Science centres, trade fairs and technology showrooms want to show the public what is inside a walking robot. They need an adult-size humanoid robot skeleton that hangs indoors from ceiling wires in a running pose, with its working parts in plain view and enough of a face and torso to read as a person. It is no dummy. An attendant runs short demonstrations in which it strides, turns, reaches and grasps. Some buyers will later stand it on the floor for gait trials, so its legs must bear its weight.

Visitors gather close by. The attendant needs to stop the robot from the floor, and no limb should drop when it stops. Venue staff must be able to change the battery without dismantling the machine.

We build small series. We have a general machine shop with sheet-metal, welding and printing capacity, and local suppliers for castings, mouldings, gears, heat treatment, finishing and electronics.

| Need | Target or limit |
|---|---|
| Yearly volume | 100 |
| Works cost | at most €60,000 |
| Standing height | 1.7 to 2.1 m |
| Mass | at most 75 kg |
| Reach, shoulder to wrist | at least 600 mm |
| Payload | 5 kg in each hand, upper arms hanging and forearms level |
| Leg movement | hip 115° forward, knee 120° |
| Hip pitch and knee speed | at least 150°/s |
| Standing | on both legs with knees bent 60°; on one straight leg |
| Supply | 48 V, carried on board, 1 h of demonstrations |
| Stop | to ISO 13850; one action from the floor cuts drive power and every limb holds its pose |
| Environment | indoors, 10 to 30 °C, dry |

---

**1. What the legs and trunk must bear**

I size at the 75 kg limit. The thigh is 390 mm and the shin 415 mm. With both knees bent 60°, the knee lies 201 mm off the line from hip to ankle. Each knee then needs 75 × 9.81 / 2 × 0.201 = 74 N m.

On one leg, hip roll carries the trunk at 78 mm and the free leg at 156 mm. Allowing 10 kg a leg, that is (55 × 0.078 + 10 × 0.156) × 9.81 = 57 N m.

**2. Rotary drives where axes cross, struts where limbs are slim**

Sixteen hollow strain-wave modules turn hip roll and yaw, the waist, the shoulders, arm and forearm twist, and neck yaw. They come in three sizes, 94, 80 and 60 mm across, all built alike, so one set of methods and two driver boards serve all of them. This helps the cost.

Continuous torque is motor torque × ratio × 0.7:
- Large: 0.9 × 100 × 0.7 = 63 N m. It goes to hip roll, because the middle size falls short of 57 N m.
- Middle: 0.64 × 120 × 0.7 = 54 N m.
- Small: 0.17 × 100 × 0.7 = 12 N m.

A rotary module at the knee loses: even the large one gives less than 74 N m, and its mass would sit low on the leg. Hip pitch, knee, ankle, elbow and wrist therefore use 14 roller-screw struts lying along the limbs.

**3. A knee that bends 135° without losing its lever**

A strut pinned straight to the shin is simplest. Over 135°, though, its lever falls to cos 67.5° = 0.38 of its best, from 36 mm to 14 mm. I put a 66 mm rocker and a 65 mm coupler between strut and shin. The lever is then 33 mm straight, 34.5 mm at 60° and 22 mm fully bent. The same linkage, turned half round, drives the hip.

The thigh strut gives 2.9 kN continuously, so the knee has 2.9 × 34.5 = 100 N m at 60°. At 110 mm/s and the largest lever, 36.6 mm, the joint still turns at 172°/s. At the 8 kN peak the coupler carries about 10 kN. Its 10 mm pins see 10,000 / (2 × 78.5) = 64 MPa in double shear. Bending governs, and is worst in the rocker's pivot pin, which carries 11.4 kN with the knee fully bent: 5,700 N × 13.3 mm / 98.2 mm³ = 772 MPa, against a yield of about 900 MPa.

**4. Two struts for two ankle axes**

Both calf struts pull on the heel through ball ends. Together they pitch the foot; opposed, they roll it. Standing on the middle of one toe pad needs 736 N × 0.115 m = 85 N m. The pair gives 2 × 1.4 kN × 34 mm = 95 N m even with the toes fully down, where the lever is smallest. The wrist repeats the idea. Its stroke allows 45° on either axis alone, but only 25° on both at once.

**5. A waist that leans forward with its hands full**

In the display pose the trunk leans about 41°. I estimate 30 kg above the tilt axis at 0.25 m, which needs 48 N m. The shoulders then lie 0.19 m ahead of the axis, and two 5 kg loads on level forearms 0.6 m, which adds 59 N m. One middle module can't hold that, so two face each other and give 108 N m. Against 107 N m that leaves no margin: until the trunk is weighed, the controller must limit the lean with a load.

**6. Arms sized for a load held close**

The arm is 385 + 299 = 684 mm from shoulder to wrist. With the forearm level, 5 kg at 384 mm loads the elbow with 19 N m. The strut has a 24 mm lever there and gives 25 N m, which leaves 6 N m for the forearm and hand.

With the arm straight the lever is only 9 mm, so it can't hold 5 kg at full stretch. A longer lever would thicken the elbow. The brief's load lies on a level forearm, so I keep the lever; the controller must keep a loaded elbow bent, and that limit has still to be set.

**7. Machinery left open to view**

Bright spacer rods, 20 to 48 mm long, stand the hip and waist-yaw modules off their links so that visitors see between them. The thighs are ribbed plates on a slotted spine, and the upper arms have truss windows. The chest is a frame of flat plates, with lattice liners on 68 mm posts and light shells further out. The rods add length and bending, which a closed robot would avoid. Open linkages can crush fingers, so a barrier must keep visitors out of reach; its distance has to be worked out.

**8. Metal without patterns, plastic without moulds**

At 100 robots a year, most structural pieces are needed 100 or 200 times. Casting patterns and injection moulds would have little volume to carry them, so:
- Links are milled from 7075-T6, for strength at low mass.
- Module housings are turned from 6061-T6, and strut barrels from 7075-T6.
- Chest plates are laser-cut 6061-T6, 5 mm front and rear and 3 mm at the sides.
- Limb pins are 42CrMo4, hardened and ground; those at the hinges run in lined bushes.
- Skull, palms, liners, phalanges and fingertips are printed in PA12.
- The large ABS shells and the PC visor are vacuum-formed, which needs only a cheap tool.

Reducers, motors, brakes, bearings, roller screws, rod ends, finger gearmotors, battery and computer are bought.

**9. One cable down each limb**

A hybrid cable carries 48 V and the bus from drive to drive. It passes through the hollow modules and loops over the pin ends at the hinges. Each leg is fused at 12 A, with 1 mm² cores and 15 A plugs. Each arm is fused at 7 A, with 0.5 mm² cores. The leg cable is 4 mm thick and clears the 9 mm bore of the middle module. Plugs don't pass the bores, so they are soldered on after threading.

**10. Stopping, and what stays up**

The stop loop opens a contactor. All drives lose power and spring brakes close in the modules and thigh struts. A thigh brake of 0.6 N m on a 1.5 mm lead holds 2π × 0.6 / 0.0015 = 2.5 kN, or 53 N m at the hip's smallest lever, 21 mm. The raised leg needs about 32 N m by estimate.

Calf, elbow and wrist struts and the neck servo have no brake, which keeps them slim. They go limp.

**Making**
- Mill both sides of each link, and keep pin bores in one setting where access allows.
- Turn module housings, then drill their bolt circles on the mill.
- Mask bearing seats before anodising.
- Print the PA12 pieces, and paint the collar, skull, head band, hand backs, finger caps and shell insets.

**Assembly**
1. Build each module from its output back, and each strut into its barrel.
2. Bolt the hip-roll and waist-yaw modules to the pelvis; add the front plate, the yokes and the hip-yaw modules.
3. Join the thigh halves, tape in the cable plug, then fit the linkages with the thigh struts, the shins, the feet and the calf struts. Hang each leg on its hip bracket.
4. Add the waist, battery, boards and chest frame; the head goes in with the frame's top plate, before the front closes.
5. Add the arms, closing cable plugs as each joint closes.
6. Fit liners and shells, set the joint zeros and test the stop.

For service, one chest side plate comes off and the battery slides out sideways. Its four floor screws are undone from below.

**Check**

| Target | Verdict |
|---|---|
| 100 a year | To be tested: the processes suit this volume, but machine hours aren't worked out |
| Cost | Not costed against €60,000; served by like modules, formed shells and the absence of moulds. Machine hours and quotes for the bought drives have to be added up |
| Height | Met: about 1.90 m, within 1.7 to 2.1 m |
| Mass | To be tested; estimate 65 kg |
| Reach | Met: 684 mm against 600 mm |
| Payload | Shoulder (54 against 26 N m) and wrist (10 against 4 N m) suffice; the elbow does only if forearm and hand stay within the 6 N m left, which has to be summed, or its strut must grow; grip to be tested, as four fingers give 4 × 0.5 / 0.04 = 50 N against 49 N; finger gearmotors of 1 N m must double that, in thicker fingers |
| Leg movement | Met: hip 130° against 115°, knee 135° against 120° |
| Speed | Met: 172°/s at the slowest point, against 150°/s |
| Standing | Knee drive suffices: 100 against 74 N m. Hip roll has 63 against 57 N m only at the assumed efficiency of 0.7; a bench run must show it, or the motor must grow; structure and balance to be tested, as the hip-pitch axes lie 139 mm ahead of the waist axis and the trunk has to lean forward |
| Supply | 48 V met; 1 h to be tested, as 15 Ah allows a mean of 720 W |
| Battery change | To be tested: one side plate, four battery screws and a plug; the screws must be reached past the waist drives |
| Stop from the floor | To be tested, by radio; the hand transmitter has still to be chosen. The button on the back sits behind the liner with 36 mm in front of it, so it serves maintenance only and misses ISO 13850's ready access. A mushroom button at the attendant's post, wired into the stop loop, must give it; the loop's performance level, at least PL c, has to be worked out |
| Every limb holds | Missed: elbows, ankles, wrists and neck go limp, so a robot on the floor needs a safety line. Elbow and calf struts must take the thigh brake, whose 2.5 kN exceeds their 1.05 and 1.4 kN, and grow thicker and longer, the upper arm with them; brakes for wrists and neck have to be sized |
| Environment | To be tested: there is no fan, so module heat at 30 °C needs a run |

The wires carry the robot at the pelvis deck. It has no lifting eyes, so the rigging still has to be designed and proof-loaded. The trunk's 30 kg leans out above the deck, so the robot would tip: it needs a rigid hanger with eyes above its centre of mass, and a spare wire that holds it alone. Whether hanger and wires clear the turning trunk and swinging arms must still be checked.

**Limbs that drop, wires that let it tip**

The model that follows has none of the changes asked for above. The finger gearmotors, the elbow's sum and the limits on elbow and lean hold up only demonstrations with a load; all the others hold up its release.

design.py (build123d, millimetres) builds the pieces and their assembly, and ends with product, the parts list, where each made piece names the folder of its shop programs. Its other words: bodies: what moves as one, the first standing still; joins: how the copies of a body hold; joints: a tree, each at 0 in the pose drawn; loops: pins that close a linkage; couples: gears, screws, belts and cables; cables: drawn only; order: each copy with the way it comes from, and how far; show: about six seconds of the product at work; stands: false if it is held, hung or bolted down; mounted: what a wall, door or bench holds; yearly: how many are made in a year; spec: the ratings, loads, sizes and flows of such a product; drives: what moves each axis; tools: tool points with their payload; balances: it walks, flies, swims or balances. Part 1 of 4:

FILE: design.py
"""Full-size humanoid with an openwork skeleton, strain-wave modules and roller-screw struts, hung in a running pose."""
import functools
import math
from bisect import bisect
from collections import defaultdict
from itertools import accumulate
from types import SimpleNamespace as Sizes

from build123d import *


# Each link is drawn standing, arms down: x forward, y to the robot's left, z up.
X, Y, Z = Vector(1, 0, 0), Vector(0, 1, 0), Vector(0, 0, 1)
CUT, KEEP = Mode.SUBTRACT, Mode.INTERSECT
BOTH = (1, -1)
FAR = 500

# ---- Ranges and pose, degrees from standing
RANGE = {"hip roll": (-26, 26), "hip yaw": (-20, 70), "hip pitch": (-25, 130), "knee": (0, 135), "ankle pitch": (-30, 45), "ankle roll": (-20, 20),
         "waist yaw": (-60, 60), "waist tilt": (-25, 25), "neck yaw": (-70, 70), "neck pitch": (-30, 30),
         "shoulder pitch": (-60, 170), "shoulder roll": (-10, 150), "arm twist": (-90, 90), "elbow": (0, 130), "forearm twist": (-113, 113),
         "wrist pitch": (-45, 45), "wrist yaw": (-45, 45), "finger": (0, 80)}
HANG, LEAN, BANK = 946, 37, -5
POSE = {"waist yaw": 6, "waist tilt": 4, "neck yaw": 0, "neck pitch": -10,
        "right hip roll": -3, "right hip yaw": 0, "right hip pitch": -5, "right knee": 0, "right ankle pitch": 26, "right ankle roll": 0,
        "left hip roll": 4, "left hip yaw": 10, "left hip pitch": 130, "left knee": 60, "left ankle pitch": 44, "left ankle roll": 0,
        "right shoulder pitch": 91, "right shoulder roll": 21, "right arm twist": -15, "right elbow": 65, "right forearm twist": 0, "right wrist pitch": 0, "right wrist yaw": 0,
        "left shoulder pitch": -48, "left shoulder roll": 17, "left arm twist": -15, "left elbow": 56, "left forearm twist": 0, "left wrist pitch": 0, "left wrist yaw": 0}
CURL = 8  # fingers

# ---- Fits and fasteners
PLAY = 0.03  # off a shaft that runs, slips or is bonded
TIGHT, TURNED_TIGHT = 0.02, 0.05  # on a ground and on a turned shaft that is pressed
# Screws are of class 12.9 (button heads 10.9). Every thread in metal has threadlocker, which also seals the holes of the output flanges
SIDE_PLAY = 0.2
LEAD_IN = 0.5
CLEAR = {2: 2.4, 2.5: 2.9, 3: 3.4, 4: 4.5, 5: 5.5, 6: 6.6}
PITCH = {2: 0.4, 2.5: 0.45, 3: 0.5, 4: 0.7, 5: 0.8, 6: 1, 8: 1.25, 10: 1.5}
CAP_HEAD = {2: (3.8, 1.5), 2.5: (4.5, 2), 3: (5.5, 2.5), 4: (7, 3), 5: (8.5, 4), 6: (10, 5)}  # ISO 4762: head, key
BUTTON_HEAD = {3: (5.7, 1.65, 2), 4: (7.6, 2.2, 2.5), 5: (9.5, 2.75, 3)}  # ISO 7380: head, height, key
COUNTERBORE = {2: 4.2, 2.5: 4.9, 3: 6.1, 4: 7.6, 5: 9.2, 6: 11}
CIRCLIP = {4: (3.8, 0.4, 2.2, 0.9, 1, 1.7, 0.8), 8: (7.6, 0.8, 3.2, 1.5, 1.2, 2.4, 1.8),  # DIN 471: groove, thickness, lug, back, plier hole, lug's width, gap
           10: (9.6, 1, 3.3, 1.8, 1.5, 3, 2.4), 12: (11.5, 1, 3.3, 1.8, 1.7, 3.4, 3.3)}
FINE = 1  # pitch of the ring and cap threads
RELIEF = 2
BOARD = 1.6
# A limb's fuse in amperes, and its cable: two thin-walled ETFE power cores side by side in a sheath, with the CAN pair in the gaps beside them
LEG_CHAIN, ARM_CHAIN, SHEATH = Sizes(fuse=12, mm2=1, core=1.7), Sizes(fuse=7, mm2=0.5, core=1.2), 0.3
TRUNK, BRANCH = (2 * (chain.core + SHEATH) for chain in (LEG_CHAIN, ARM_CHAIN))
LEAD, PHASES, PAIR, BEND = 2, 1.6, 1, 3.4  # cables of several cores each, and the bend radius of all in diameters
THIGH_PHASES = 2.6  # a thigh motor's lead: three twisted ETFE cores of 0.5 mm2
CHAIN_PLUG = Sizes(wide=14, high=6, long=24)  # a mated pair of XT30 (2+2) plugs in its shrink sleeve


# ---- Rotary modules: z runs from the output face back to the cap
OUTPUT_T, FACE_Z, ROLLER_Z, CLAMP_T, BLOCK_T, BALL_B, BRAKE_T, CAP_T, PILOT = 6, 1.5, 8, 3, 2.5, 5, 9, 9, 3
CLAMP_GAP = 0.1  # the output flange ends so far short of the bearing's face, so that the plate bears on the ring alone
EFFICIENCY = 0.7
BOARD_KEY, KEY_LENGTH, KEY_SUNK = 2, 16, 3.5  # the dowel that clocks a driver board
TAIL_INSET, TAIL_PITCH, TAIL_HOLE = 3.4, 5.4, 1.75  # a driver board's plated holes for the chain's power cores, in and out
BRAKE_HUB, MAGNET_T = 5, 4  # where a brake's hub ends, and the height of the ring magnet behind it


def module_sizes(**given):
    """Stacks a module's parts along its axis."""
    m = Sizes(**given)
    m.rated = round(m.motor.torque * m.ratio * EFFICIENCY, 1)
    m.cup_wall = round(0.012 * m.teeth_d, 2)
    m.boss_t = 7 * m.cup_wall
    m.cap_start = 180 / m.spline[1]  # the cap's screws stand between the flutes
    m.roller_end = ROLLER_Z + m.roller[2]
    m.cup_z = m.roller_end + CLAMP_T
    m.spline_z = m.cup_z + m.cup
    m.motor_z = m.spline_z + m.spline_t
    m.front_z = m.motor_z + 3
    m.stack_z = m.front_z + BALL_B + 0.5 + m.motor.winding
    m.shield_z = m.stack_z + m.motor.stack + m.motor.winding + 2
    m.rear_z = m.stack_z + m.motor.stack + 3
    m.brake_z = m.rear_z + BALL_B + 1
    m.board_z = m.brake_z + BRAKE_T + 2
    m.cap_z = m.board_z - 3
    m.cable_z = m.board_z + BOARD + 4.6
    m.length = m.board_z + BOARD + CAP_T
    return m


WIDE_CORE = Sizes(shaft=15, bore=11, tube=10, bearing="6802", ring=17.9, bearing_d=24, brake=36, holds=0.6, recess=23, magnet=17, sensor=9, board=48, leads=22, key=(14.5, -14.5), hole=13, step=50, brake_g=(52, 8))
SLIM_CORE = Sizes(shaft=10, bore=7, tube=6, bearing="6800", ring=12.9, bearing_d=19, brake=26, holds=0.2, recess=17, magnet=11, sensor=6.5, board=36, leads=14.9, key=(10.8, -10.8), hole=7.5, step=37, brake_g=(27, 4))
SIZE_25 = module_sizes(size=25, d=94, can=80, core=WIDE_CORE, roller=(40, 65, 10), thread=70, output_d=60, output=(50, 6, 5), mount=(82, 6, 5),
                       spline_d=85, spline_t=10, flange_t=3.5, spline=(75, 6, 4), teeth_d=63.5, cup=21.8, boss=40, pilot=20, cup_screws=(30, 8, 5), cap_screws=(68, 3, 2.5),
                       motor=Sizes(d=60, stack=18, winding=4.5, gap=43, bore=33, slots=18, torque=0.9, grams=(192, 84)), ratio=100, peak=157, speed=180, gear_g=(210, 84, 110), roller_g=(93, 67))
SIZE_20 = module_sizes(size=20, d=80, can=66, core=WIDE_CORE, roller=(30, 55, 10), thread=60, output_d=50, output=(41, 4, 5), mount=(72, 4, 4),
                       spline_d=70, spline_t=7.5, flange_t=4.5, spline=(62, 12, 3), teeth_d=50.8, cup=21.3, boss=32, pilot=16, cup_screws=(24, 10, 4), cap_screws=(59, 3, 2.5),
                       motor=Sizes(d=52, stack=17, winding=3, gap=37, bore=28, slots=18, torque=0.64, grams=(138, 61)), ratio=120, peak=113, speed=190, gear_g=(130, 56, 75), roller_g=(71, 49))
SIZE_14 = module_sizes(size=14, d=60, can=48, core=SLIM_CORE, roller=(25, 41, 8), thread=46, output_d=38, output=(31.5, 4, 3), mount=(53, 4, 3),
                       spline_d=50, spline_t=6, flange_t=3.5, spline=(44, 6, 3), teeth_d=35.56, cup=18.5, boss=23, pilot=11, cup_screws=(17, 6, 4), cap_screws=(43.6, 3, 2),
                       motor=Sizes(d=34, stack=16, winding=3, gap=24, bore=16, slots=12, torque=0.17, grams=(60, 32)), ratio=100, peak=36, speed=300, gear_g=(45, 18, 25), roller_g=(29, 21))

# ---- Struts: z runs from the rear eye toward the rod
EYE_10 = Sizes(size=10, head=26, width=9, ball=19, neck=13, over=14, shank=14, thread=10, base=17, stud=11, reach=30, grams=(32, 38, 18))
EYE_8 = Sizes(size=8, head=23, width=7, ball=16, neck=10, over=18, shank=11, thread=6, base=14, stud=8, reach=25, grams=(15, 20, 12))
EYE_4 = Sizes(size=4, head=15, width=3.5, ball=11, neck=4, over=26, shank=6, thread=4, base=11, stud=5, reach=16, grams=(3, 4, 8))
ENCODER_D, CAP_THREAD, POD_Z, POD_LENGTH = 18, 8, 13, 44
DISC_MAGNET, DISC_FLOOR = (6, 2.5), 3  # the magnet under an encoder board, and the level of its pocket's floor
NOSE_GAP = 0.4  # between barrel and nose, so that the nose bears on the bearing alone and sets the pair's preload
GUIDE_WIDE, GUIDE_WALL = 2, 1.6  # the guide key's tongue, and how far its side lies from the bearing; a strut's key is (diameter, depth in the rod)


def strut_sizes(**given):
    """Stacks a strut's parts along its axis."""
    s = Sizes(**given)
    s.d = s.motor.d + 4
    s.cap_d = s.d + 4
    s.board = SLIM_CORE.board if s.brake else ENCODER_D
    s.room_z = s.eye.base + s.eye.stud
    s.board_z = s.room_z + (7 if s.brake else 4)
    s.cable_z, s.ports = (s.room_z + s.board_z) / 2, (37, -37, 0) if s.brake else (180, 135) if s.eye is EYE_4 else (180,)
    s.magnet_z = s.board_z + BOARD + 2
    s.barrel_z = s.magnet_z + (BRAKE_T + 1.4 if s.brake else 3.4)
    s.nose_z = s.barrel_z + s.barrel
    s.key_z = s.nose_z + GUIDE_WALL + s.key[0] / 2
    s.stack_z = s.barrel_z + (s.barrel - s.motor.stack) / 2
    s.leads_z = s.stack_z - 1.5
    s.rod_length = round(s.shut - s.eye.base - s.barrel_z - 4)
    return s


THIGH_STRUT = strut_sizes(name="Thigh", eye=EYE_10, brake=True, barrel=114, nose=20, shut=244, screw=12, rod=12, rollers=(16, 22), bearing=(20, 12), lead=1.5, bush=10, key=(3.5, 2), rated=2900, peak=8000, speed=110,
                          motor=Sizes(d=42, stack=64, winding=4, gap=28, bore=22, slots=12, torque=0.88, grams=(310, 85)), screw_g=(150, 160), bearing_g=(42, 26))
CALF_STRUT = strut_sizes(name="Calf", eye=EYE_8, brake=False, barrel=122, nose=45, shut=300, screw=8, rod=10, rollers=(12, 16), bearing=(15, 9), lead=1.5, bush=10, key=(3.5, 1), rated=1400, peak=4000, speed=120,
                         motor=Sizes(d=32, stack=54, winding=3, gap=22, bore=17, slots=12, torque=0.43, grams=(145, 48)), screw_g=(100, 160), bearing_g=(19, 11))
ELBOW_STRUT = strut_sizes(name="Elbow", eye=EYE_8, brake=False, barrel=72, nose=15, shut=146, screw=8, rod=8, rollers=(12, 16), bearing=(15, 9), lead=1.5, bush=8, key=CALF_STRUT.key, rated=1050, peak=3000, speed=120,
                          motor=Sizes(d=32, stack=40, winding=3, gap=22, bore=17, slots=12, torque=0.32, grams=(110, 36)), screw_g=(60, 45), bearing_g=(19, 11))
WRIST_STRUT = strut_sizes(name="Wrist", eye=EYE_4, brake=False, barrel=53, nose=10, shut=106, screw=5, rod=5, rollers=(8, 10), bearing=(10, 6), lead=1, bush=5, key=(3, 1), rated=350, peak=700, speed=90,
                          motor=Sizes(d=22, stack=30, winding=2.5, gap=15.5, bore=12, slots=9, torque=0.07, grams=(40, 11)), screw_g=(22, 14), bearing_g=(6, 3))
LEVER = {"hip pitch": 32, "knee": 32, "ankle pitch": 40, "ankle roll": 24, "elbow": 22, "wrist pitch": 15, "wrist yaw": 23}

# ---- Spacer rods: outside, screw, length
LONG_ROD, HIP_ROD, HANGER_ROD, ARM_ROD = (10, 5, 48), (10, 5, 20), (8, 4, 28), (8, 3, 29)

# ---- Pelvis: the origin lies on the waist axis, level with the hip roll axes
HIP_X, HIP_Y = 120, 78
DECK_X, DECK_Y, DECK_LOW, DECK_TOP, PELVIS_T = 46, 60, 34, 48, 12
RAIL_Y, RAIL_T, RAIL_SCREWS = 120, 5, [(side * (DECK_X + PELVIS_T / 2), up * 10) for side in BOTH for up in BOTH]
DECK_SCREWS = [(y, (DECK_LOW + DECK_TOP) / 2) for y in (-50, -16, 16, 50)]
ROLL_X = -DECK_X - PELVIS_T - LONG_ROD[2] + FACE_Z
SPOOL_X, SPOOL_FLANGE, SPOOL_SCREWS = ROLL_X + LONG_ROD[2], 6, (28, 8, 5)
ROLL_BEARING, YAW_BEARING = (40, 52, 7), (50, 65, 7)
YOKE_BACK, YOKE_WALL, YOKE_R, YOKE_LOW, YOKE_TOP, YOKE_PILOT = 60, 14, 42, -29, 26, 2
SLEEVE = 56
CABLE_BORE = WIDE_CORE.tube + 0.1  # it centres on the tube that stands out of a module

# ---- Leg. The linkage is given for the knee; at the hip it is turned half round
THIGH, SHIN, SOLE = 390, 415, 50
HIP_AHEAD, HIP_DROP, HIP_FLANGE = 19, 132, (62, 8)
HIP_TOP = HIP_DROP + YOKE_TOP - FACE_Z - SLEEVE - HIP_ROD[2]
ANCHOR, ROCKER_PIVOT, ROCKER, COUPLER, KNEE_LEVER, HIP_LEVER = (44, 320), (-12, 26), 66, 65, (29, 2), (29, -2)
MAIN_PIN, LINK_PIN, BALL_PIN, HUB_R, EYE_R = 12, 10, 8, 16, 10
THIGH_IN, THIGH_OUT, RIB_DEPTH = 27, 34, 2.5
CHEEK_IN, CHEEK_OUT, LINK_OUT, COUPLER_OUT = 19.8, THIGH_IN - SIDE_PLAY, 19.6, 13.2
THIGH_SCREWS = [(0, -THIGH / 2 + 58 * k) for k in (-1.5, -0.5, 0.5, 1.5)]
CABLE_SLOT = (13, -48, -74)
CROSSING_Y = CHAIN_PLUG.high / 2 - THIGH_IN  # the cable crosses the spine with its plug taped to the plate, clear of the barrels
THIGH_CROSSING = [(CABLE_SLOT[0], CROSSING_Y, THIGH_SCREWS[2][1] - 14), (-CABLE_SLOT[0], CROSSING_Y, THIGH_SCREWS[1][1] + 14)]
CALF_TOP, HEEL_PIN, BALL_BOSS = (18, -68), (-45, 4), 18
ANKLE_CROSS = Sizes(name="Ankle", big=14, small=8, along_big=26, along_small=26, high=22, big_out=22, small_out=23)
WRIST_CROSS = Sizes(name="Wrist", big=8, small=4, along_big=14, along_small=16.4, high=12, big_out=12.2, small_out=12.4)
HEEL, TOE, FOOT_Y, SOLE_T = -68, 158, 38, 2

# ---- Waist and chest: the chest's origin lies on the tilt axis
WAIST_Z, WAIST_Y, WAIST_CHEEK = 210, 22, 10
WAIST_OUT_Z = DECK_LOW - HANGER_ROD[2] + FACE_Z
WAIST_PLATE, DISC_T, BASE_T = (80, 60), 8, 14
WAIST_RODS = [(31 * a, 22 * b) for a in BOTH for b in BOTH]
BASE_Z = WAIST_OUT_Z + SLEEVE + DISC_T + LONG_ROD[2]
CHEEK_Y = WAIST_Y + FACE_Z - WAIST_CHEEK
CHEEK_FOOT, CHEEK_SCREWS, TONGUE_SCREWS, TONGUE_Y = 19, (-11, 11), (-26, 0, 26), (2, 12)
CHEST_X, CHEST_Y, CHEST_T, SIDE_T, TIER_T = 55, 92, 5, 3, 8
FLOOR_Z, SHELF_Z, TOP_Z = 52, 216, 340
TIER_Y, SIDE_X = 80, 40  # screws into the edges of the three tiers
SHOULDER_Y, SHOULDER_Z, SHOULDER_PLATE_Y, SHOULDER_T, SHOULDER_EAR, EAR_LEVELS = 235, 295, 158, 10, 24, (-18, -6, 6, 18)
BATTERY, BATTERY_SCREWS = (100, 150, 142), [(44 * a, 60 * b) for a in BOTH for b in BOTH]
BATTERY_TOP, BATTERY_PLUG = FLOOR_Z + TIER_T + BATTERY[2], (53, 12)
BOX_SCREWS = [(y, z) for y in (-40, 40) for z in (110, 180)]  # computer behind, power board in front
POWER_BOARD, POWER_SPACER = (92, 82), 6
SOCKET_Y, LEG_SOCKET_Y, ARM_SOCKET_Z = {"stop": -32.5, "computer": -15.5, "supply": 5, "contactor": 18, "neck": 29.5}, 12, 162  # on the power board
CONTACTOR_X, IMU_X, UNIT_SCREW, STOP_Z = 28, -12, 24, 268
FEED_Z = 240  # the supply cables
POSTS, POST_D, POST_THREAD, LINER_POST = [(y, z) for y in (-66, 66) for z in (120, 250)], 8, 10, 68
SOCKET, SOCKET_D, SOCKET_SCREW, POST_GROOVE = 42, 20, 36, 7.2  # a shell's socket; its screw's tip stands in a groove of the post
LINER = Sizes(low=78, high=348, wide=132, rim=16, rim_t=10, skin=2.5, mesh=9)

# ---- Skins: rows are (z, back x, front x, half width, fullness)
SKIN = 2.5
CHEST_SHELL = Sizes(name="Chest", x=140, neck=300, armhole=(135, 140), post=109, flank=84,
                    rows=[(0, -96, 96, 120, 3.2), (60, -104, 104, 126, 3.2), (140, -118, 118, 140, 3.2), (220, -126, 126, 150, 3.1), (290, -118, 118, 152, 3), (340, -92, 92, 148, 2.8), (370, -58, 58, 138, 2.6), (388, -12, 12, 118, 2.4)])
BACK_SHELL = Sizes(name="Back", x=140, neck=345, armhole=(133, 145), post=101, flank=96,
                   rows=[(0, -102, 102, 120, 3.2), (60, -102, 102, 124, 3.2), (140, -106, 106, 136, 3.2), (220, -118, 118, 148, 3.1), (290, -116, 116, 152, 3), (340, -94, 94, 148, 2.8), (370, -60, 60, 138, 2.6), (388, -12, 12, 118, 2.4)])
FLANK_Y = (110, 120)  # the cut-out low in each flank, at the hem and at its top
HATCH, LAP = (148, 196, 17), 6  # the hatch in the chest shell, and how far insets lap behind a shell
SHELL_RIM, SHELL_HEM = 16, 6  # where the shells are trimmed, in x and z
NECK_PLATE_Z, NECK_PLATE_T = TOP_Z + TIER_T + LONG_ROD[2], 6
NECK_RODS, COLLAR_SCREWS = [(28 * a, 28 * b) for a in BOTH for b in BOTH], [(0, 35), (0, -35)]
NECK_Z, NECK_SEAM = 550, 68
SERVO, SERVO_FOOT, SERVO_HORN = Sizes(x=17, y=20, low=-44, top=14, horn=24), (26, 4, 3), (19, 4, 3)
COLLAR_ROWS = [(386, -118, 84, 80, 2.3), (408, -90, 64, 68, 2.2), (432, -62, 47, 52, 2.1), (462, -47, 38, 42, 2), (486, -43, 36, 39, 2), (510, -44, 38, 39, 2)]
NAPE_ROWS = [(-70, -43, 36, 39, 2), (-52, -43, 37, 39, 2), (-32, -46, 38, 41, 2), (-10, -50, 34, 45, 2), (18, -53, 24, 48, 2), (46, -53, 16, 46, 2)]
HEAD_AT, HEAD_TILT = (30, 0, 60), -25
HEAD_ROWS = [(-120, 0, 18, 8, 2), (-115, -12, 29, 20, 2), (-104, -26, 41, 33, 2.1), (-85, -44, 54, 46, 2.2), (-50, -70, 70, 62, 2.3), (0, -86, 80, 73, 2.3), (40, -85, 74, 72, 2.3),
             (70, -73, 56, 60, 2.2), (90, -54, 33, 42, 2.1), (101, -34, 12, 23, 2), (105, -19, -3, 8, 2)]
VISOR_EDGE = [(103, -84), (53, 0, 100), (33, 70, 200), (10, 128, 80), (-20, 175)]
VISOR_PULL = 10  # degrees above the line of sight
BAND_EDGE = [(91, -84), (40, -4, 80), (12, 66, 120), (-22, 118, 80), (-62, 160)]
BAND_SCREW, BAND_SEAT = (14, 84), 72.5
CARRIER_X, CARRIER_T, CARRIER_Z, CARRIER_SCREWS = (-32, 52), 4.5, (34, 62), [(-12, 48), (16, 48)]

# ---- Arm
ROLL_FACE, FORK_T, FORK_DROP, END_T, SPIGOT = 48, 8, 54, 8, 9
FORK_IN = ROLL_FACE + SHOULDER_T
FORK_BACK = ROLL_FACE + FACE_Z - SIZE_20.length
CAGE_D, CAGE_BORE, CAGE_LIP = 68, 61, 4
CAGE_END = SIZE_14.length + 4  # from the module's output face
UPPER_ARM, FOREARM = 385, 299
TWIST_Z = FORK_DROP + END_T + CAGE_END
TRUSS = UPPER_ARM - TWIST_Z - ARM_ROD[2]
ELBOW_AHEAD, ELBOW_DROP, ELBOW_LEVER, ELBOW_ANCHOR, ELBOW_IN, ELBOW_OUT = 20, 23, (-13, 23), (-17, -20), 18, 24
ELBOW_EAR, EAR_WAY = ELBOW_IN - 2 * SIDE_PLAY, -15
ELBOW_STOP = 14.5  # two bosses round the lever's pin meet the upper arm's cheeks just past full stretch
POD_WAY = Sizes(half=11.5, top=-65, floor=21)  # room for the strut's drive in the upper arm's web
FOREARM_TWIST_Z = ELBOW_DROP + END_T + CAGE_END
SPINE = FOREARM - FOREARM_TWIST_Z - ARM_ROD[2]
ARM_FLANGE = 5
WRIST_TOP, WRIST_BALL = (27, 0, -15), (26, 18, -7)
WRIST_DRIVE = Sizes(x=7, y=6, top=-46, low=-74)
WRIST_DROP, HAND_FLANGE, HAND_SCREWS = 20, (50, 5), (31.5, 4, 3)  # the bolt circle of ISO 9409-1-31.5
CHEEK_ROOT = (7.5, 4)  # half width and height of the root of the hand flange's cheek that stands alone
PALM_Z = -WRIST_DROP - HAND_FLANGE[1]
PALM_ROWS = [(-118, -43, 43, 12, 4), (-95, -44, 44, 15, 3.6), (-65, -41, 41, 18, 3.2), (-42, -33, 33, 19, 2.8), (PALM_Z, -26, 26, 20, 2.6)]
PALM_SPLIT, COVER_SCREWS = 6, [(-20, -62), (20, -62)]
KNUCKLES = {"index": (30, -129), "middle": (10, -133), "ring": (-10, -130), "little": (-30, -128)}
THUMB_AT, THUMB_SPREAD, THUMB_TURN = (54, -12, -70), 42, 60
PHALANX, FINGERTIP, FINGER_R, FINGER_X, FINGER_CAP = 40, 38, 8, 8.5, (15, 25)
HAND_CABLE_Y, THUMB_LEAD = -17, (12, -1, -58)
GEARMOTOR = Sizes(x=(-5, 3), y=6, long=52)
FINGER_KEY = 3  # DIN 6885
FINGER_ANCHOR, FINGER_CRANK, FINGER_PIN, FINGER_LINK_T = (4.2, -3.5), (-4.2, -3.5), 2, 1.5  # (y, z) from each knuckle


# ======== Drawing aids
def polar(r, degrees):
    return r * math.cos(math.radians(degrees)), r * math.sin(math.radians(degrees))


def bolt_circle(pattern, start=None):
    """The places of (pitch circle, count, thread); the first lies half a step off the axis."""
    return [polar(pattern[0] / 2, (180 / pattern[1] if start is None else start) + 360 * k / pattern[1]) for k in range(pattern[1])]


def on(axis, level, places):
    """Places of a view along an axis, as points at that level: (y, z) along X, (x, z) along Y, (x, y) along Z."""
    return [Vector(level, u, v) if axis == X else Vector(u, level, v) if axis == Y else Vector(u, v, level) for u, v in places]


def outline(*corners):
    """A face through corners (u, v) or (u, v, radius)."""
    points, runs = [Vector(c[0], c[1]) for c in corners], []
    for k, (c, p) in enumerate(zip(corners, points)):
        a, b = (points[k - 1] - p).normalized(), (points[(k + 1) % len(points)] - p).normalized()
        r, half = c[2] if len(c) > 2 else 0, math.radians(a.get_angle(b)) / 2
        runs.append([p + a * (r / math.tan(half)), p + (a + b).normalized() * (r / math.sin(half) - r), p + b * (r / math.tan(half))] if r else [p])
    return joined(runs)


def belt(*wheels):
    """A face whose edge runs anticlockwise round circles (u, v, radius); a negative radius is a hollow."""
    normals = []
    for a, b in zip(wheels, wheels[1:] + wheels[:1]):
        normals.append(math.degrees(math.atan2(b[1] - a[1], b[0] - a[0]) - math.acos((a[2] - b[2]) / math.dist(a[:2], b[:2]))))
    runs = []
    for k, (u, v, r) in enumerate(wheels):
        sweep = (normals[k] - normals[k - 1]) % 360 - 360 * (r < 0)
        runs.append([Vector(u, v) + Vector(polar(r, normals[k - 1] + sweep * f)) for f in ((0, 0.5, 1) if r else (0,))])
    return joined(runs)


def joined(runs):
    edges = []
    for run, following in zip(runs, runs[1:] + runs[:1]):
        if len(run) == 3:
            edges.append(Edge.make_three_point_arc(*run))
        if (following[0] - run[-1]).length > 1e-6:
            edges.append(Edge.make_line(run[-1], following[0]))
    return Face(Wire(edges))


def mirrored(*half):
    """An outline that is symmetric about u = 0."""
    return outline(*half, *[(-c[0], *c[1:]) for c in half[::-1]])


def oblong(u0, u1, v0, v1, r=0):
    return outline((u0, v0, r), (u1, v0, r), (u1, v1, r), (u0, v1, r))


def disc(d, at=(0, 0)):
    return Face(Wire.make_circle(d / 2, Plane(Vector(at))))


def pad(faces, axis, a, b, mode=Mode.ADD):
    """Extrudes faces of the view along an axis, from level a to level b."""
    plane = Plane.YZ.offset(a) if axis == X else Plane.XZ.offset(-a) if axis == Y else Plane.XY.offset(a)
    return extrude([plane * f for f in (faces if isinstance(faces, list) else [faces])], amount=abs(b - a), dir=axis * (b - a), mode=mode)


def pads(faces, axis, a, b, mode=Mode.ADD):
    """The same on both sides of the middle."""
    for side in BOTH:
        pad(faces, axis, side * a, side * b, mode)


def half_section(corners):
    """A face from corners (diameter, z) or (diameter, z, chamfer)."""
    points, broken = [Vector(c[0] / 2, 0, c[1]) for c in corners], []
    for k, (c, p) in enumerate(zip(corners, points)):
        broken += [p + (q - p).normalized() * c[2] for q in (points[k - 1], points[(k + 1) % len(points)])] if len(c) > 2 else [p]
    return Face(Wire.make_polygon(broken))


def turn(*corners, mode=Mode.ADD):
    revolve(half_section(corners), Axis.Z, mode=mode)


def sink(points, way, *corners):
    """Cuts a round hollow of that half section at each point."""
    tool = Solid.revolve(half_section(corners), 360, Axis.Z)
    add([Plane(p, z_dir=way).location * tool for p in points], mode=CUT)


def drill(points, way, d, depth):
    sink(points, way, (0, 0), (d, 0), (d, depth), (0, depth))


def tap(points, way, d, depth):
    """A blind thread of that depth, with the core hole and the drill's point under it."""
    core, end = d - PITCH[d], depth + 3 * PITCH[d]
    sink(points, way, (0, 0), (d, 0), (d, depth), (core, depth), (core, end), (0, end + 0.3 * core))


def counterbore(points, way, screw, sunk, depth):
    sink(points, way, (0, 0), (COUNTERBORE[screw], 0), (COUNTERBORE[screw], sunk), (CLEAR[screw], sunk), (CLEAR[screw], depth), (0, depth))


def seat(points, way, d, depth):
    """An H7 seat with its lead-in."""
    sink(points, way, (0, 0), (d + 2 * LEAD_IN, 0), (d, LEAD_IN), (d, depth), (0, depth))


def section(z, x0, x1, half, n):
    """A full oval across z; n = 2 is an ellipse, 4 nearly square."""
    power = lambda v: math.copysign(abs(v) ** (2 / n), v)
    fine = [Vector((x0 + x1) / 2 - (x1 - x0) / 2 * power(math.cos(t)), half * power(round(math.sin(t), 12)), z) for t in (k * math.pi / 200 for k in range(401))]
    run = [0, *accumulate((b - a).length for a, b in zip(fine, fine[1:]))]
    spots = [(bisect(run, s := run[-1] * k / 24) - 1, s) for k in range(24)]
    points = [fine[i] + (fine[i + 1] - fine[i]) * ((s - run[i]) / (run[i + 1] - run[i])) for i, s in spots]
    return Wire([Edge.make_spline(points, periodic=True, parameters=list(range(25)))])


def even(rows, count=20):
    """Rows at even steps, on curves that pass through the given ones and never overshoot them."""
    steps = [math.hypot(b[0] - a[0], max(abs(v - u) for u, v in zip(a[1:4], b[1:4]))) for a, b in zip(rows, rows[1:])]
    rates = [[(v - u) / h for u, v in zip(a, b)] for a, b, h in zip(rows, rows[1:], steps)]
    slopes = [rates[0], *([2 * p * q / (p + q) if p * q > 0 else 0 for p, q in zip(a, b)] for a, b in zip(rates, rates[1:])), rates[-1]]
    out = []
    for i in range(count):
        s, k = i * sum(steps) / (count - 1), 0
        while k < len(steps) - 1 and s > steps[k]:
            s, k = s - steps[k], k + 1
        t, h = s / steps[k], steps[k]
        out.append([(1 + 2 * t) * (1 - t) ** 2 * a + t * (1 - t) ** 2 * h * p + t * t * (3 - 2 * t) * b + t * t * (t - 1) * h * q for a, b, p, q in zip(rows[k], rows[k + 1], slopes[k], slopes[k + 1])])
    return out


def skin(rows, wall=0, shut=(False, False)):
    """A smooth solid through the rows. With a wall it is the room inside, which runs past each end that isn't shut."""
    rows, moved = even(rows), []
    for k, row in enumerate(rows):
        a, b = rows[max(k - 1, 0)], rows[min(k + 1, len(rows) - 1)]
        slopes = [way * (b[i] - a[i]) / (b[0] - a[0]) for i, way in ((1, -1), (2, 1), (3, 1))]
        rise = wall * math.sin(math.atan(sum(slopes) / 3))
        if wall and k in (0, len(rows) - 1) and not shut[k > 0]:
            rise = 1 if k else -1
        back, front, side = (wall * math.hypot(1, s) - rise * s for s in slopes)
        moved.append((row[0] + rise, row[1] + back, row[2] - front, row[3] - side, row[4]))
    return Solid.make_loft([section(*row) for row in moved])


# ======== Standard parts
def hexagon(across):
    return outline(*[polar(across / math.sqrt(3), 60 * k) for k in range(6)])


def make_cap_screw(d, length):
    head, key = CAP_HEAD[d]
    with BuildPart() as screw:
        turn((0, -length), (d, -length), (d, 0), (head, 0), (head, d, d / 10), (0, d))
        pad(hexagon(key), Z, 0.45 * d, d, CUT)
    return screw.part


def make_button_screw(d, length):
    head, high, key = BUTTON_HEAD[d]
    with BuildPart() as screw:
        turn((0, -length), (d, -length), (d, 0), (head, 0), (head, 0.25 * high), (0.55 * head, high), (0, high))
        pad(hexagon(key), Z, 0.3 * high, high, CUT)
    return screw.part


def make_tapping_screw(d, length):
    with BuildPart() as screw:
        turn((0, -length), (0.2 * d, -length), (d, 0.8 * d - length), (d, 0), (1.9 * d, 0), (1.9 * d, 0.83 * d, 0.33 * d), (0, 0.83 * d))
        pad([oblong(-d / 2, d / 2, -0.3, 0.3), oblong(-0.3, 0.3, -d / 2, d / 2)], Z, 0.4 * d, d, CUT)
    return screw.part


def make_ring(bore, d, high):
    """A bush, ring magnet, spacer or bearing ring."""
    with BuildPart() as ring:
        turn((bore, 0), (d, 0), (d, high), (bore, high))
    return ring.part


def make_bearing_ring(bore, d, wide, outer, track=None):
    """One ring of a rolling bearing; the rolling elements are a ridge on the inner one."""
    track, h = track or (bore + d) / 2, min(wide / 4, (d - bore) / 10)
    with BuildPart() as ring:
        edge, flank = (d, track + 0.1) if outer else (bore, track)
        turn((flank, 0), (edge, 0), (edge, wide), (flank, wide), (flank, wide / 2 + h), (flank + 2 * h, wide / 2), (flank, wide / 2 - h))
    return ring.part


def make_o_ring(bore, cord):
    with BuildPart() as ring:
        Torus((bore + cord) / 2, cord / 2)
    return ring.part


def make_circlip(d):
    groove, thick, lug, back, hole, wide, gap = CIRCLIP[d]
    inner, across = groove / 2, (gap + wide) / 2
    down = math.sqrt((inner + lug - hole) ** 2 - across**2)
    with BuildPart() as clip:
        with BuildSketch() as flat:
            with Locations((0, 0.2 * back)):
                Circle(inner + 0.8 * back)
            with Locations((-across, -0.6 * inner), (across, -0.6 * inner)):
                Rectangle(wide, inner + lug, align=(Align.CENTER, Align.MAX))
            Circle(inner + lug, mode=KEEP)
            Circle(inner, mode=CUT)
            Rectangle(gap, inner + 2 * lug, align=(Align.CENTER, Align.MAX), mode=CUT)
            fillet(flat.vertices(), 0.15 * back)
            with Locations((-across, -down), (across, -down)):
                Circle(hole / 2, mode=CUT)
        extrude(amount=thick)
    return clip.part


def make_chain_plug():
    """The cable runs along z."""
    p = CHAIN_PLUG
    with BuildPart() as plug:
        pad(oblong(-p.wide / 2, p.wide / 2, -p.high / 2, p.high / 2, 1.5), Z, -p.long / 2, p.long / 2)
    return plug.part


def make_dowel(d, length):
    with BuildPart() as dowel:
        turn((0, 0), (d, 0, 0.2), (d, length, 0.2), (0, length))
    return dowel.part


def square(side):
    return oblong(-side / 2, side / 2, -side / 2, side / 2)


def make_key(side, length):
    with BuildPart() as key:
        pad(square(side), X, -length / 2, length / 2)
    return key.part


def make_stator(motor):
    """Lamination stack from z = 0, with its end windings."""
    inner, outer, end = motor.gap + 2, motor.d - 3, motor.stack + motor.winding
    with BuildPart() as stator:
        turn((motor.gap, 0), (inner, 0), (inner, -motor.winding), (outer, -motor.winding), (outer, 0), (motor.d, 0),
             (motor.d, motor.stack), (outer, motor.stack), (outer, end), (inner, end), (inner, motor.stack), (motor.gap, motor.stack))
    return stator.part


def make_rotor(motor):
    with BuildPart() as rotor:
        turn((motor.bore, -2), (motor.gap - 1, -2), (motor.gap - 1, motor.stack + 2), (motor.bore, motor.stack + 2))
    return rotor.part


def make_brake_body(core):
    """Pressure plate, armature, springs and coil; the encoder magnet turns in its back."""
    hub, disc_d = core.shaft + 4, core.brake - 4
    with BuildPart() as body:
        turn((hub, 0), (core.brake, 0), (core.brake, BRAKE_T), (core.recess, BRAKE_T), (core.recess, 4.5), (hub, 4.5), (hub, 3), (disc_d, 3), (disc_d, 1.5), (hub, 1.5))
    return body.part


def make_brake_disc(core):
    hub, d = core.shaft + 3, core.brake - 5
    with BuildPart() as rotor:
        turn((core.shaft, 0.5), (hub, 0.5), (hub, 1.6), (d, 1.6), (d, 2.9), (hub, 2.9), (hub, BRAKE_HUB), (core.shaft, BRAKE_HUB))
    return rotor.part


# ======== Rotary module
def make_circular_spline(m):
    with BuildPart() as ring:
        turn((m.teeth_d + 0.1, m.spline_z), (m.spline_d, m.spline_z, 0.6), (m.spline_d, m.motor_z, 0.6), (m.teeth_d + 0.1, m.motor_z))
        drill(on(Z, m.spline_z, bolt_circle(m.spline, 0)), Z, CLEAR[m.spline[2]], m.spline_t)
    return ring.part


def make_flexspline(m):
    d, t, low = m.teeth_d - 0.3, m.cup_wall, m.cup_z
    with BuildPart() as cup:
        turn((m.pilot, low), (m.boss, low), (m.boss, low + t / 2), (d - t, low + t / 2, 3 * t), (d - t, m.spline_z - t), (d, m.spline_z), (d, m.motor_z),
             (d - 3 * t, m.motor_z), (d - 3 * t, low + 1.5 * t, 2.5 * t), (m.boss, low + 1.5 * t), (m.boss, low + m.boss_t), (m.pilot, low + m.boss_t))
        drill(on(Z, low, bolt_circle(m.cup_screws)), Z, CLEAR[m.cup_screws[2]], m.boss_t)
    return cup.part


def make_wave_generator(m):
    """The cam with its flexible bearing, bored for the hollow shaft."""
    d, hub, top = m.teeth_d - 0.4 - 3 * m.cup_wall, m.core.shaft + 2.5, m.motor_z - 0.3
    with BuildPart() as cam:
        turn((m.core.shaft, m.spline_z), (d, m.spline_z), (d, top), (d - 3, top), (d - 3, top - 2), (d - 9, top - 2), (d - 9, top), (hub, top), (hub, m.front_z), (m.core.shaft, m.front_z))
    return cam.part


def make_gear_housing(m):
    room, lip, end = m.teeth_d + 2, m.roller[1] - 5, m.motor_z - 2
    with BuildPart() as housing:
        turn((m.thread, FACE_Z), (m.d, FACE_Z, 0.8), (m.d, end, 0.4), (m.spline_d + PLAY, end, LEAD_IN), (m.spline_d + PLAY, m.spline_z), (room, m.spline_z),
             (room, m.roller_end + 2), (lip, m.roller_end + 2), (lip, m.roller_end), (m.roller[1], m.roller_end), (m.roller[1], ROLLER_Z + 0.5, LEAD_IN),
             (m.thread + 0.4, ROLLER_Z + 0.5), (m.thread + 0.4, ROLLER_Z + 0.5 - RELIEF), (m.thread, ROLLER_Z + 0.5 - RELIEF))
        tap(on(Z, FACE_Z, bolt_circle(m.mount)), Z, m.mount[2], 2 * m.mount[2] + 2)
        tap(on(Z, m.spline_z, bolt_circle(m.spline, 0)), -Z, m.spline[2], 9)
    return housing.part


def make_clamp_ring(m):
    """Screws into the gear housing against the bearing's outer ring, and holds the output seal."""
    bore, groove = m.output_d + 0.4, m.output_d + 2.5
    with BuildPart() as ring:
        turn((bore, FACE_Z, LEAD_IN), (m.thread, FACE_Z, 0.6), (m.thread, ROLLER_Z, 0.6), (bore, ROLLER_Z), (bore, 5.4), (groove, 5.4), (groove, 3.4), (bore, 3.4))
        drill(on(Z, FACE_Z, bolt_circle(((m.thread + bore) / 2 - 0.4, 2), 0)), Z, 1.5, 1.2)  # for the pin spanner
    return ring.part


def make_output_flange(m):
    spigot, short, end = m.roller[0], m.roller_end - CLAMP_GAP, m.cup_z + m.boss_t + 1.5
    with BuildPart() as flange:
        turn((m.core.tube + 0.05, 0), (m.output_d, 0, LEAD_IN), (m.output_d, OUTPUT_T, LEAD_IN), (spigot + 2.5, OUTPUT_T), (spigot + 2.5, ROLLER_Z), (spigot, ROLLER_Z),
             (spigot, short, LEAD_IN), (m.pilot - PLAY, short), (m.pilot - PLAY, end, LEAD_IN), (m.core.tube + 0.05, end))
        drill(on(Z, 0, bolt_circle(m.output)), Z, m.output[2], OUTPUT_T)
        tap(on(Z, short, bolt_circle(m.cup_screws)), -Z, m.cup_screws[2], m.roller[2] + 1)
    return flange.part


def make_cup_washer(m, d, thick):
    """The plate that clamps the bearing's inner ring, or the block that clamps the flexspline."""
    with BuildPart() as washer:
        pad(disc(d), Z, 0, thick)
        drill([Vector()], Z, m.pilot + 0.1, thick)
        drill(on(Z, 0, bolt_circle(m.cup_screws)), Z, CLEAR[m.cup_screws[2]], thick)
    return washer.part


def make_motor_housing(m):
    seat_d, lip, bore = m.core.bearing_d, m.core.bearing_d - 3, m.motor.d + 0.05
    with BuildPart() as housing:
        turn((m.spline_d + PLAY, m.motor_z - 1.8, LEAD_IN), (m.d, m.motor_z - 1.8, 0.4), (m.d, m.motor_z + m.flange_t, 2), (m.can, m.motor_z + m.flange_t), (m.can, m.shield_z, 0.4), (bore, m.shield_z, LEAD_IN),
             (bore, m.stack_z), (m.motor.d - 1.6, m.stack_z), (m.motor.d - 1.6, m.front_z + BALL_B - 0.5), (seat_d, m.front_z + BALL_B - 0.5, 0.3), (seat_d, m.front_z), (lip, m.front_z),
             (lip, m.motor_z + 1.2), (m.teeth_d + 2, m.motor_z + 1.2), (m.teeth_d + 2, m.motor_z), (m.spline_d + PLAY, m.motor_z))
        drill(on(Z, m.motor_z, bolt_circle(m.spline, 0)), Z, CLEAR[m.spline[2]], m.flange_t)
        r = COUNTERBORE[m.spline[2]] / 2 + 0.3
        flutes = [belt((*a, r), (*b, r)) for a, b in zip(bolt_circle(m.spline, 0), bolt_circle((m.d, m.spline[1]), 0))]
        pad(flutes, Z, m.motor_z + m.flange_t, m.shield_z, CUT)
        tap(on(Z, m.shield_z, bolt_circle(m.cap_screws, m.cap_start)), -Z, m.cap_screws[2], 8)
    return housing.part


def make_rotor_shaft(m):
    journal, shoulder, seat_d, tail, end = m.core.shaft + TIGHT, m.core.shaft + 2.5, m.motor.bore - PLAY, m.core.shaft - PLAY, m.brake_z + BRAKE_HUB
    with BuildPart() as shaft:
        turn((m.core.bore, m.spline_z), (journal, m.spline_z, 0.3), (journal, m.front_z + BALL_B), (shoulder, m.front_z + BALL_B), (shoulder, m.front_z + BALL_B + 0.5),
             (seat_d + 2, m.front_z + BALL_B + 0.5), (seat_d + 2, m.stack_z - 2), (seat_d, m.stack_z - 2), (seat_d, m.rear_z - 1, 0.3), (shoulder, m.rear_z - 1),
             (shoulder, m.rear_z), (journal, m.rear_z), (journal, m.brake_z - LEAD_IN), (tail, m.brake_z + LEAD_IN), (tail, end, 0.3), (m.core.bore, end))
    return shaft.part


def make_end_shield(m):
    """Carries the rear bearing, the brake and the board."""
    c, spigot = m.core, m.motor.d
    with BuildPart() as shield:
        turn((c.bearing_d, m.rear_z, 0.3), (c.bearing_d + 3.6, m.rear_z), (c.bearing_d + 3.6, m.shield_z - 1.2), (spigot, m.shield_z - 1.2, 0.3), (spigot, m.shield_z), (m.can, m.shield_z, 0.4),
             (m.can, m.cap_z, 0.4), (c.board + 2, m.cap_z), (c.board + 2, m.board_z + BOARD), (c.board + 0.2, m.board_z + BOARD), (c.board + 0.2, m.board_z), (c.board - 1.4, m.board_z),
             (c.board - 1.4, m.brake_z + 1), (c.brake + 0.05, m.brake_z + 1), (c.brake + 0.05, m.brake_z), (c.bearing_d - 3, m.brake_z), (c.bearing_d - 3, m.rear_z + BALL_B), (c.bearing_d, m.rear_z + BALL_B))
        drill([Vector(0, c.leads, m.brake_z + 1)], -Z, 2.2, m.brake_z + 2.2 - m.shield_z)  # motor leads
        drill(on(Z, m.brake_z + 1, [c.key]), -Z, BOARD_KEY, m.brake_z + 2.2 - m.shield_z)
        drill(on(Z, m.cap_z, bolt_circle(m.cap_screws, m.cap_start)), -Z, CLEAR[m.cap_screws[2]], m.cap_z - m.shield_z)
    return shield.part


def make_rear_cap(m):
    c, top = m.core, m.board_z + BOARD
    with BuildPart() as cap:
        turn((c.board + 2.1, m.cap_z, 0.3), (m.can, m.cap_z, 0.4), (m.can, top + 1.5, 0.4), (c.step + 2, top + 1.5), (c.step + 2, top + 2), (c.step, top + 2), (c.step, m.length, 0.8),
             (c.tube + 5, m.length, LEAD_IN), (c.tube + 5, m.length - 1.5), (c.board - 1.6, m.length - 1.5), (c.board - 1.6, top), (c.board + 2.1, top))
        screws = on(Z, top + 1.5, bolt_circle(m.cap_screws, m.cap_start))
        if c is WIDE_CORE:
            counterbore(screws, -Z, m.cap_screws[2], 2.6, top + 1.5 - m.cap_z)
            drill([Vector(-c.step / 2, 0, m.cable_z)], X, TRUNK + 0.8, 4)
        else:
            drill(screws, -Z, CLEAR[m.cap_screws[2]], top + 1.5 - m.cap_z)
    return cap.part


def make_encoder_tube(m):
    """Brings the output's angle back to the board, and guards the cable from the rotor."""
    with BuildPart() as tube:
        turn((m.core.tube - 1, -PILOT), (m.core.tube, -PILOT), (m.core.tube, m.brake_z + BRAKE_T), (m.core.tube - 1, m.brake_z + BRAKE_T))
    return tube.part


def make_round_board(d, hole, key=None):
    with BuildPart() as board:
        turn((hole, 0), (d, 0), (d, BOARD), (hole, BOARD))
        if key:
            drill([Vector(key)], Z, BOARD_KEY + 0.1, BOARD)
            drill([Vector(side * (d / 2 - TAIL_INSET), pole * TAIL_PITCH / 2) for side in BOTH for pole in BOTH], Z, TAIL_HOLE, BOARD)
    return board.part


# ======== Strut
def make_rod_end(e, male):
    """The ball's centre is the origin, its bore runs along y, the shank points up."""
    with BuildPart() as eye:
        pad(disc(e.head), Y, -e.width / 2, e.width / 2)
        root = [(0, e.head / 2 - 2), (e.width - 0.5, e.head / 2 - 2), (e.shank, e.base - 1)]
        if male:
            turn(*root, (e.shank, e.base), (e.thread, e.base), (e.thread, e.base + e.stud - 0.5), (0, e.base + e.stud - 0.5))
        else:
            turn(*root, (e.shank, e.reach), (e.thread, e.reach), (e.thread, e.base - 0.6), (0, e.base - 0.6))
        Sphere(e.ball / 2 + PLAY, rotation=(90, 0, 0), mode=CUT)
    return eye.part


def make_ball(e):
    """A ball with necks for a wide swing; the smallest has a stud instead of a bore."""
    with BuildPart() as ball:
        Sphere(e.ball / 2)
        if e is EYE_4:
            turn((0, 0), (e.neck, 0), (e.neck, 8), (7, 12), (7, e.over / 2), (e.thread, e.over / 2), (e.thread, e.over / 2 + 6), (0, e.over / 2 + 6))
        else:
            pad(disc(e.neck), Z, -e.over / 2, e.over / 2)
            pad(disc(2 * e.ball), Z, -e.over / 2, e.over / 2, KEEP)
            drill([Z * -e.over], Z, e.size, 2 * e.over)
    return ball.part


def make_roller_nut(s):
    """The long nut of the inverted roller screw; it is the motor's shaft."""
    journal, wide, body = *s.bearing, s.motor.bore - PLAY
    with BuildPart() as nut:
        turn((s.rollers[0], s.barrel_z), (journal, s.barrel_z), (journal, s.barrel_z + wide), (body, s.barrel_z + wide), (body, s.nose_z - wide),
             (journal, s.nose_z - wide), (journal, s.nose_z), (s.rollers[0], s.nose_z))
    return nut.part


def make_roller_screw(s):
    """The rod with its cage of rollers, measured back from its eye; a groove, cut to order, keeps it from turning."""
    e, tail = s.eye, -s.eye.base - s.rod_length
    key = s.key_z + s.key[0] / 2 - s.shut
    with BuildPart() as screw:
        turn((0, tail), (s.rollers[0] - 0.06, tail, 0.5), (s.rollers[0] - 0.06, tail + s.rollers[1], 0.5), (s.rod - PLAY, tail + s.rollers[1]), (s.rod - PLAY, -e.reach), (e.thread, -e.reach), (e.thread, -e.base), (0, -e.base))
        pad(oblong(-GUIDE_WIDE / 2 - PLAY, GUIDE_WIDE / 2 + PLAY, tail + s.rollers[1] + 0.5, key + 1), X, s.rod / 2 - s.key[1] - 0.1, s.rod, CUT)
    return screw.part


def make_barrel(s):
    bore, rib, root, end = s.motor.d + TIGHT, s.stack_z + s.motor.stack, s.d - 1.4, s.nose_z - NOSE_GAP
    with BuildPart() as barrel:
        turn((bore, s.barrel_z, 0.3), (s.d, s.barrel_z, 0.7), (s.d, s.barrel_z + CAP_THREAD), (root, s.barrel_z + CAP_THREAD + 2), (root, s.nose_z - CAP_THREAD - 2), (s.d, s.nose_z - CAP_THREAD),
             (s.d, end, 0.7), (bore, end, 0.3), (bore, rib + 2), (bore - 1.6, rib + 2), (bore - 1.6, rib), (bore, rib))
        drill([Z * s.leads_z], Vector(polar(1, s.ports[-1])), (THIGH_PHASES if s.brake else PHASES) + 0.6, s.d)  # motor leads
    return barrel.part


def cap_thread(s, z, way):
    """Corners of the threaded mouth that both caps have, from the rim in to the face that clamps the bearing."""
    return [(s.cap_d, z + way * CAP_THREAD, 0.6), (s.d, z + way * CAP_THREAD), (s.d, z + way * RELIEF), (s.d + 0.4, z + way * RELIEF), (s.d + 0.4, z)]


def make_strut_cap(s):
    e, room = s.eye, s.board + 0.1
    step = [] if s.motor.d - room < 7 else [(s.motor.d - 5, s.barrel_z), (s.motor.d - 5, s.magnet_z)]
    with BuildPart() as cap:
        turn((e.thread, e.base), (e.shank + 3, e.base), (e.shank + 5, s.room_z - e.stud / 2), (s.cap_d, s.room_z - e.stud / 2, 2), *cap_thread(s, s.barrel_z, 1), *step,
             (room, s.magnet_z if step else s.barrel_z, 0.3), (room, s.board_z), (s.board - 1.6, s.board_z), (s.board - 1.6, s.room_z), (e.thread, s.room_z))
        for angle in s.ports:
            drill([Z * s.cable_z], Vector(polar(1, angle)), (TRUNK if s.brake else LEAD) + 1.2, s.cap_d)
    return cap.part

def make_strut_nose(s):
    end, bush = s.nose_z + s.nose, s.rod + 2
    with BuildPart() as nose:
        turn((bush, end, 0.3), (0.62 * s.d, end, 1.5), (0.62 * s.d, s.nose_z + 6), (s.cap_d, s.nose_z + 6, 1), *cap_thread(s, s.nose_z, -1),
             (s.motor.d - 4, s.nose_z), (s.motor.d - 4, s.nose_z + 0.8), (s.rod + 0.5, s.nose_z + 0.8), (s.rod + 0.5, end - s.bush), (bush, end - s.bush))
        drill([Vector(s.cap_d / 2, 0, s.key_z)], -X, s.key[0], s.cap_d / 2)
    return nose.part


def make_guide_key(s):
    """A bronze pin in the nose, from its tip; two flats on it run in the rod's groove and take the screw's torque."""
    d, tongue, length = s.key[0] - PLAY, s.key[1] + 0.5, s.key[1] + (s.d - s.rod) / 2
    with BuildPart() as key:
        turn((0, 0), (d, 0, 0.2), (d, length, 0.2), (0, length))
        pads(oblong(-d, d, 0, tongue), Y, (GUIDE_WIDE - PLAY) / 2, d, CUT)
    return key.part


def make_nut_plug(s):
    """Closes the nut's grease room and carries the encoder magnet, and at the thigh the brake disc."""
    stub, hub, plug, step = SLIM_CORE.tube - PLAY, WIDE_CORE.shaft + TURNED_TIGHT, s.rollers[0] + TURNED_TIGHT, s.magnet_z + MAGNET_T
    collar = s.barrel_z - (1 if s.brake else 2)
    back = [(0, s.magnet_z), (stub, s.magnet_z, 0.3), (stub, step), (hub, step, 0.3), (hub, collar)] if s.brake else [(0, collar)]
    with BuildPart() as piece:
        turn(*back, (plug + 2, collar), (plug + 2, s.barrel_z), (plug, s.barrel_z), (plug, s.barrel_z + 3, 0.3), (0, s.barrel_z + 3))
        if not s.brake:
            drill([Z * s.magnet_z], Z, DISC_MAGNET[0] + 0.1, DISC_FLOOR)
    return piece.part


def make_drive_pod():
    """A potted servo drive whose hollow back lies on a calf or elbow barrel."""
    r = (CALF_STRUT.d - 1.4) / 2
    with BuildPart() as pod:
        pad(oblong(-r - 7, -r + 6, -10, 10, 3), Z, 0, POD_LENGTH)
        pad(disc(2 * r + 0.1), Z, 0, POD_LENGTH, CUT)
    return pod.part


# ======== Pins and rods
def pin_grip(half):
    return round(2 * half + 0.1, 1)


def make_pin(d, grip, cross_hole=0):
    """A headed pin for that grip. It ends in a circlip groove, or is held by the pin that crosses it."""
    shank = d - PLAY
    with BuildPart() as pin:
        head = [(0, -2), (d + 4, -2, 0.8), (d + 4, 0), (shank, 0)]
        if cross_hole:
            turn(*head, (shank, grip, LEAD_IN), (0, grip))
            drill([Vector(-d, 0, grip / 2)], X, cross_hole, 2 * d)
        else:
            groove, wide = CIRCLIP[d][0], CIRCLIP[d][1] + 0.1
            turn(*head, (shank, grip), (groove, grip), (groove, grip + wide), (shank, grip + wide), (shank, grip + wide + 1.5, LEAD_IN), (0, grip + wide + 1.5))
    return pin.part


def make_rod(d, screw, length):
    with BuildPart() as rod:
        turn((CLEAR[screw], 0), (d, 0, 0.3), (d, length, 0.3), (CLEAR[screw], length))
    return rod.part


def make_liner_post():
    with BuildPart() as post:
        turn((0, 0), (POST_D, 0, 0.3), (POST_D, LINER_POST, 0.3), (0, LINER_POST))
        tap([Vector()], Z, 5, POST_THREAD)
        tap([Z * LINER_POST], -Z, 5, POST_THREAD)
    return post.part


def make_shell_post(length):
    """An M5 stud at its foot, and a groove for the screw of a shell's socket."""
    low, high = length - SOCKET_SCREW - 1, length - SOCKET_SCREW + 1
    with BuildPart() as post:
        turn((0, -POST_THREAD), (5, -POST_THREAD, LEAD_IN), (5, -RELIEF), (3.9, -RELIEF), (3.9, 0), (POST_D, 0, 0.3),
             (POST_D, low), (POST_GROOVE, low), (POST_GROOVE, high), (POST_D, high), (POST_D, length, LEAD_IN), (0, length))
    return post.part


# ======== Pelvis and hips
def make_pelvis_deck():
    with BuildPart() as deck:
        pad(oblong(-DECK_X, DECK_X, -DECK_Y, DECK_Y), Z, DECK_LOW, DECK_TOP)
        pad([oblong(-27, 27, side * 39, side * 55, 5) for side in BOTH], Z, DECK_LOW, DECK_TOP, CUT)
        seat([Z * DECK_TOP], -Z, *YAW_BEARING[1:])
        drill([Z * DECK_TOP], -Z, YAW_BEARING[1] - 4, FAR)
        drill(on(Z, DECK_TOP, bolt_circle(SIZE_20.mount)), -Z, CLEAR[4], FAR)
        for side in BOTH:
            tap(on(X, side * DECK_X, DECK_SCREWS), X * -side, 5, 9)
    return deck.part


def make_pelvis_rear_plate():
    back = -DECK_X - PELVIS_T
    with BuildPart() as plate:
        pad(belt((HIP_Y, 0, DECK_TOP), (-HIP_Y, 0, DECK_TOP), (0, -40, -34)), X, back, -DECK_X)
        pad(mirrored((34, 30, 5), (20, 4, 5)), X, back, -DECK_X, CUT)
        for side in BOTH:
            drill([Vector(back, side * HIP_Y, 0)], X, 68, FAR)
            drill([Vector(back, side * HIP_Y + y, z) for y, z in bolt_circle(SIZE_25.mount)], X, CLEAR[5], FAR)
        drill(on(X, back, DECK_SCREWS), X, CLEAR[5], FAR)
        pads(oblong(-FAR, FAR, -FAR, FAR), Y, RAIL_Y, FAR, CUT)
        for side in BOTH:
            drill(on(Y, side * RAIL_Y, RAIL_SCREWS[2:]), Y * -side, 4, 14)
    return plate.part


def make_pelvis_front_plate():
    front = DECK_X + PELVIS_T
    with BuildPart() as plate:
        pad(mirrored((18, 4, 30), (58, -33, 30), (RAIL_Y, -33, 18), (RAIL_Y, 26, 16), (DECK_Y + 6, DECK_TOP, 16)), X, DECK_X, front)
        pad(mirrored((50, 32, 4), (44, 13, 4)), X, DECK_X, front, CUT)
        axes = on(X, front, [(HIP_Y, 0), (-HIP_Y, 0)])
        seat(axes, -X, *ROLL_BEARING[1:])
        drill(axes, -X, ROLL_BEARING[1] - 3, FAR)
        drill(on(X, front, DECK_SCREWS), -X, CLEAR[5], FAR)
        drill(on(X, front, DECK_SCREWS), -X, COUNTERBORE[5], 4)
        for side in BOTH:
            tap(on(Y, side * RAIL_Y, RAIL_SCREWS[:2]), Y * -side, 4, 8.5)
    return plate.part


def make_pelvis_rail():
    """Ties the two pelvis plates together outside each roll spool, in the flat."""
    end = DECK_X + PELVIS_T
    with BuildPart() as rail:
        pad(outline((-end, -23, 4), (end, -16, 4), (end, 16, 4), (-end, 23, 4)), Z, 0, RAIL_T)
        pad([outline((-44, -16, 3), (-4, -13, 3), (-4, 13, 3), (-44, 16, 3)), oblong(4, 44, -11, 11, 3)], Z, 0, RAIL_T, CUT)
        drill(on(Z, 0, RAIL_SCREWS), Z, CLEAR[4], FAR)
    return rail.part


def make_roll_spool():
    """Carries the hip roll torque forward through the support bearing to the yoke."""
    shoulder, end, journal = DECK_X + PELVIS_T - ROLL_BEARING[2] - SPOOL_X, HIP_X - YOKE_BACK + YOKE_PILOT - SPOOL_X, ROLL_BEARING[0]
    with BuildPart() as spool:
        turn((CABLE_BORE, 0, LEAD_IN), (62, 0, LEAD_IN), (62, SPOOL_FLANGE, LEAD_IN), (27, SPOOL_FLANGE, 2), (27, shoulder - 18), (journal + 3, shoulder - 8), (journal + 3, shoulder),
             (journal, shoulder), (journal, end, LEAD_IN), (CABLE_BORE, end, LEAD_IN))
        drill(on(Z, 0, bolt_circle(SIZE_25.output)), Z, CLEAR[5], SPOOL_FLANGE)
        tap(on(Z, end, bolt_circle(SPOOL_SCREWS)), -Z, 5, 10)
    return spool.part


def make_yaw_sleeve():
    """Lengthens a yaw module's output to its support bearing."""
    with BuildPart() as sleeve:
        turn((CABLE_BORE, 0, LEAD_IN), (YAW_BEARING[0], 0, LEAD_IN), (YAW_BEARING[0], SLEEVE, LEAD_IN), (32, SLEEVE, LEAD_IN), (32, PILOT), (CABLE_BORE, PILOT))
        drill(on(Z, 0, bolt_circle(SIZE_20.output)), Z, CLEAR[5], SLEEVE)
    return sleeve.part


def make_hip_yoke():
    with BuildPart() as yoke:
        pad(outline((-YOKE_BACK, -26, 3), (-34, -39, 20), (YOKE_R, -39, 28), (YOKE_R, 39, 28), (-34, 39, 20), (-YOKE_BACK, 26, 3)), Z, YOKE_LOW, YOKE_TOP)
        drill([Z * YOKE_TOP], -Z, YAW_BEARING[1] - 4, FAR)
        seat([Z * YOKE_LOW], Z, *YAW_BEARING[1:])
        pad([oblong(-20, 20, -16, 18, 5.5), oblong(YOKE_WALL - YOKE_BACK, -30.5, -16, 18, 5.5)], Y, -FAR, FAR, CUT)
        pad(oblong(-20, 20, -20, 20, 5.5), X, 0, FAR, CUT)
        drill([X * YOKE_R], -X, 38, YOKE_R + YOKE_BACK - YOKE_WALL)
        seat([X * -YOKE_BACK], X, ROLL_BEARING[0] + PLAY, YOKE_PILOT)
        drill([X * -YOKE_BACK], X, CABLE_BORE, YOKE_WALL)
        drill(on(X, -YOKE_BACK, bolt_circle(SPOOL_SCREWS)), X, CLEAR[5], YOKE_WALL)
        drill(on(Z, YOKE_TOP, bolt_circle(SIZE_20.mount)), -Z, CLEAR[4], FAR)
    return yoke.part


def turned_round(place):
    """A place of the knee linkage, as it lies at the hip."""
    return -place[0], -place[1]


def swung(place, degrees):
    return polar(math.hypot(*place), math.degrees(math.atan2(place[1], place[0])) + degrees)
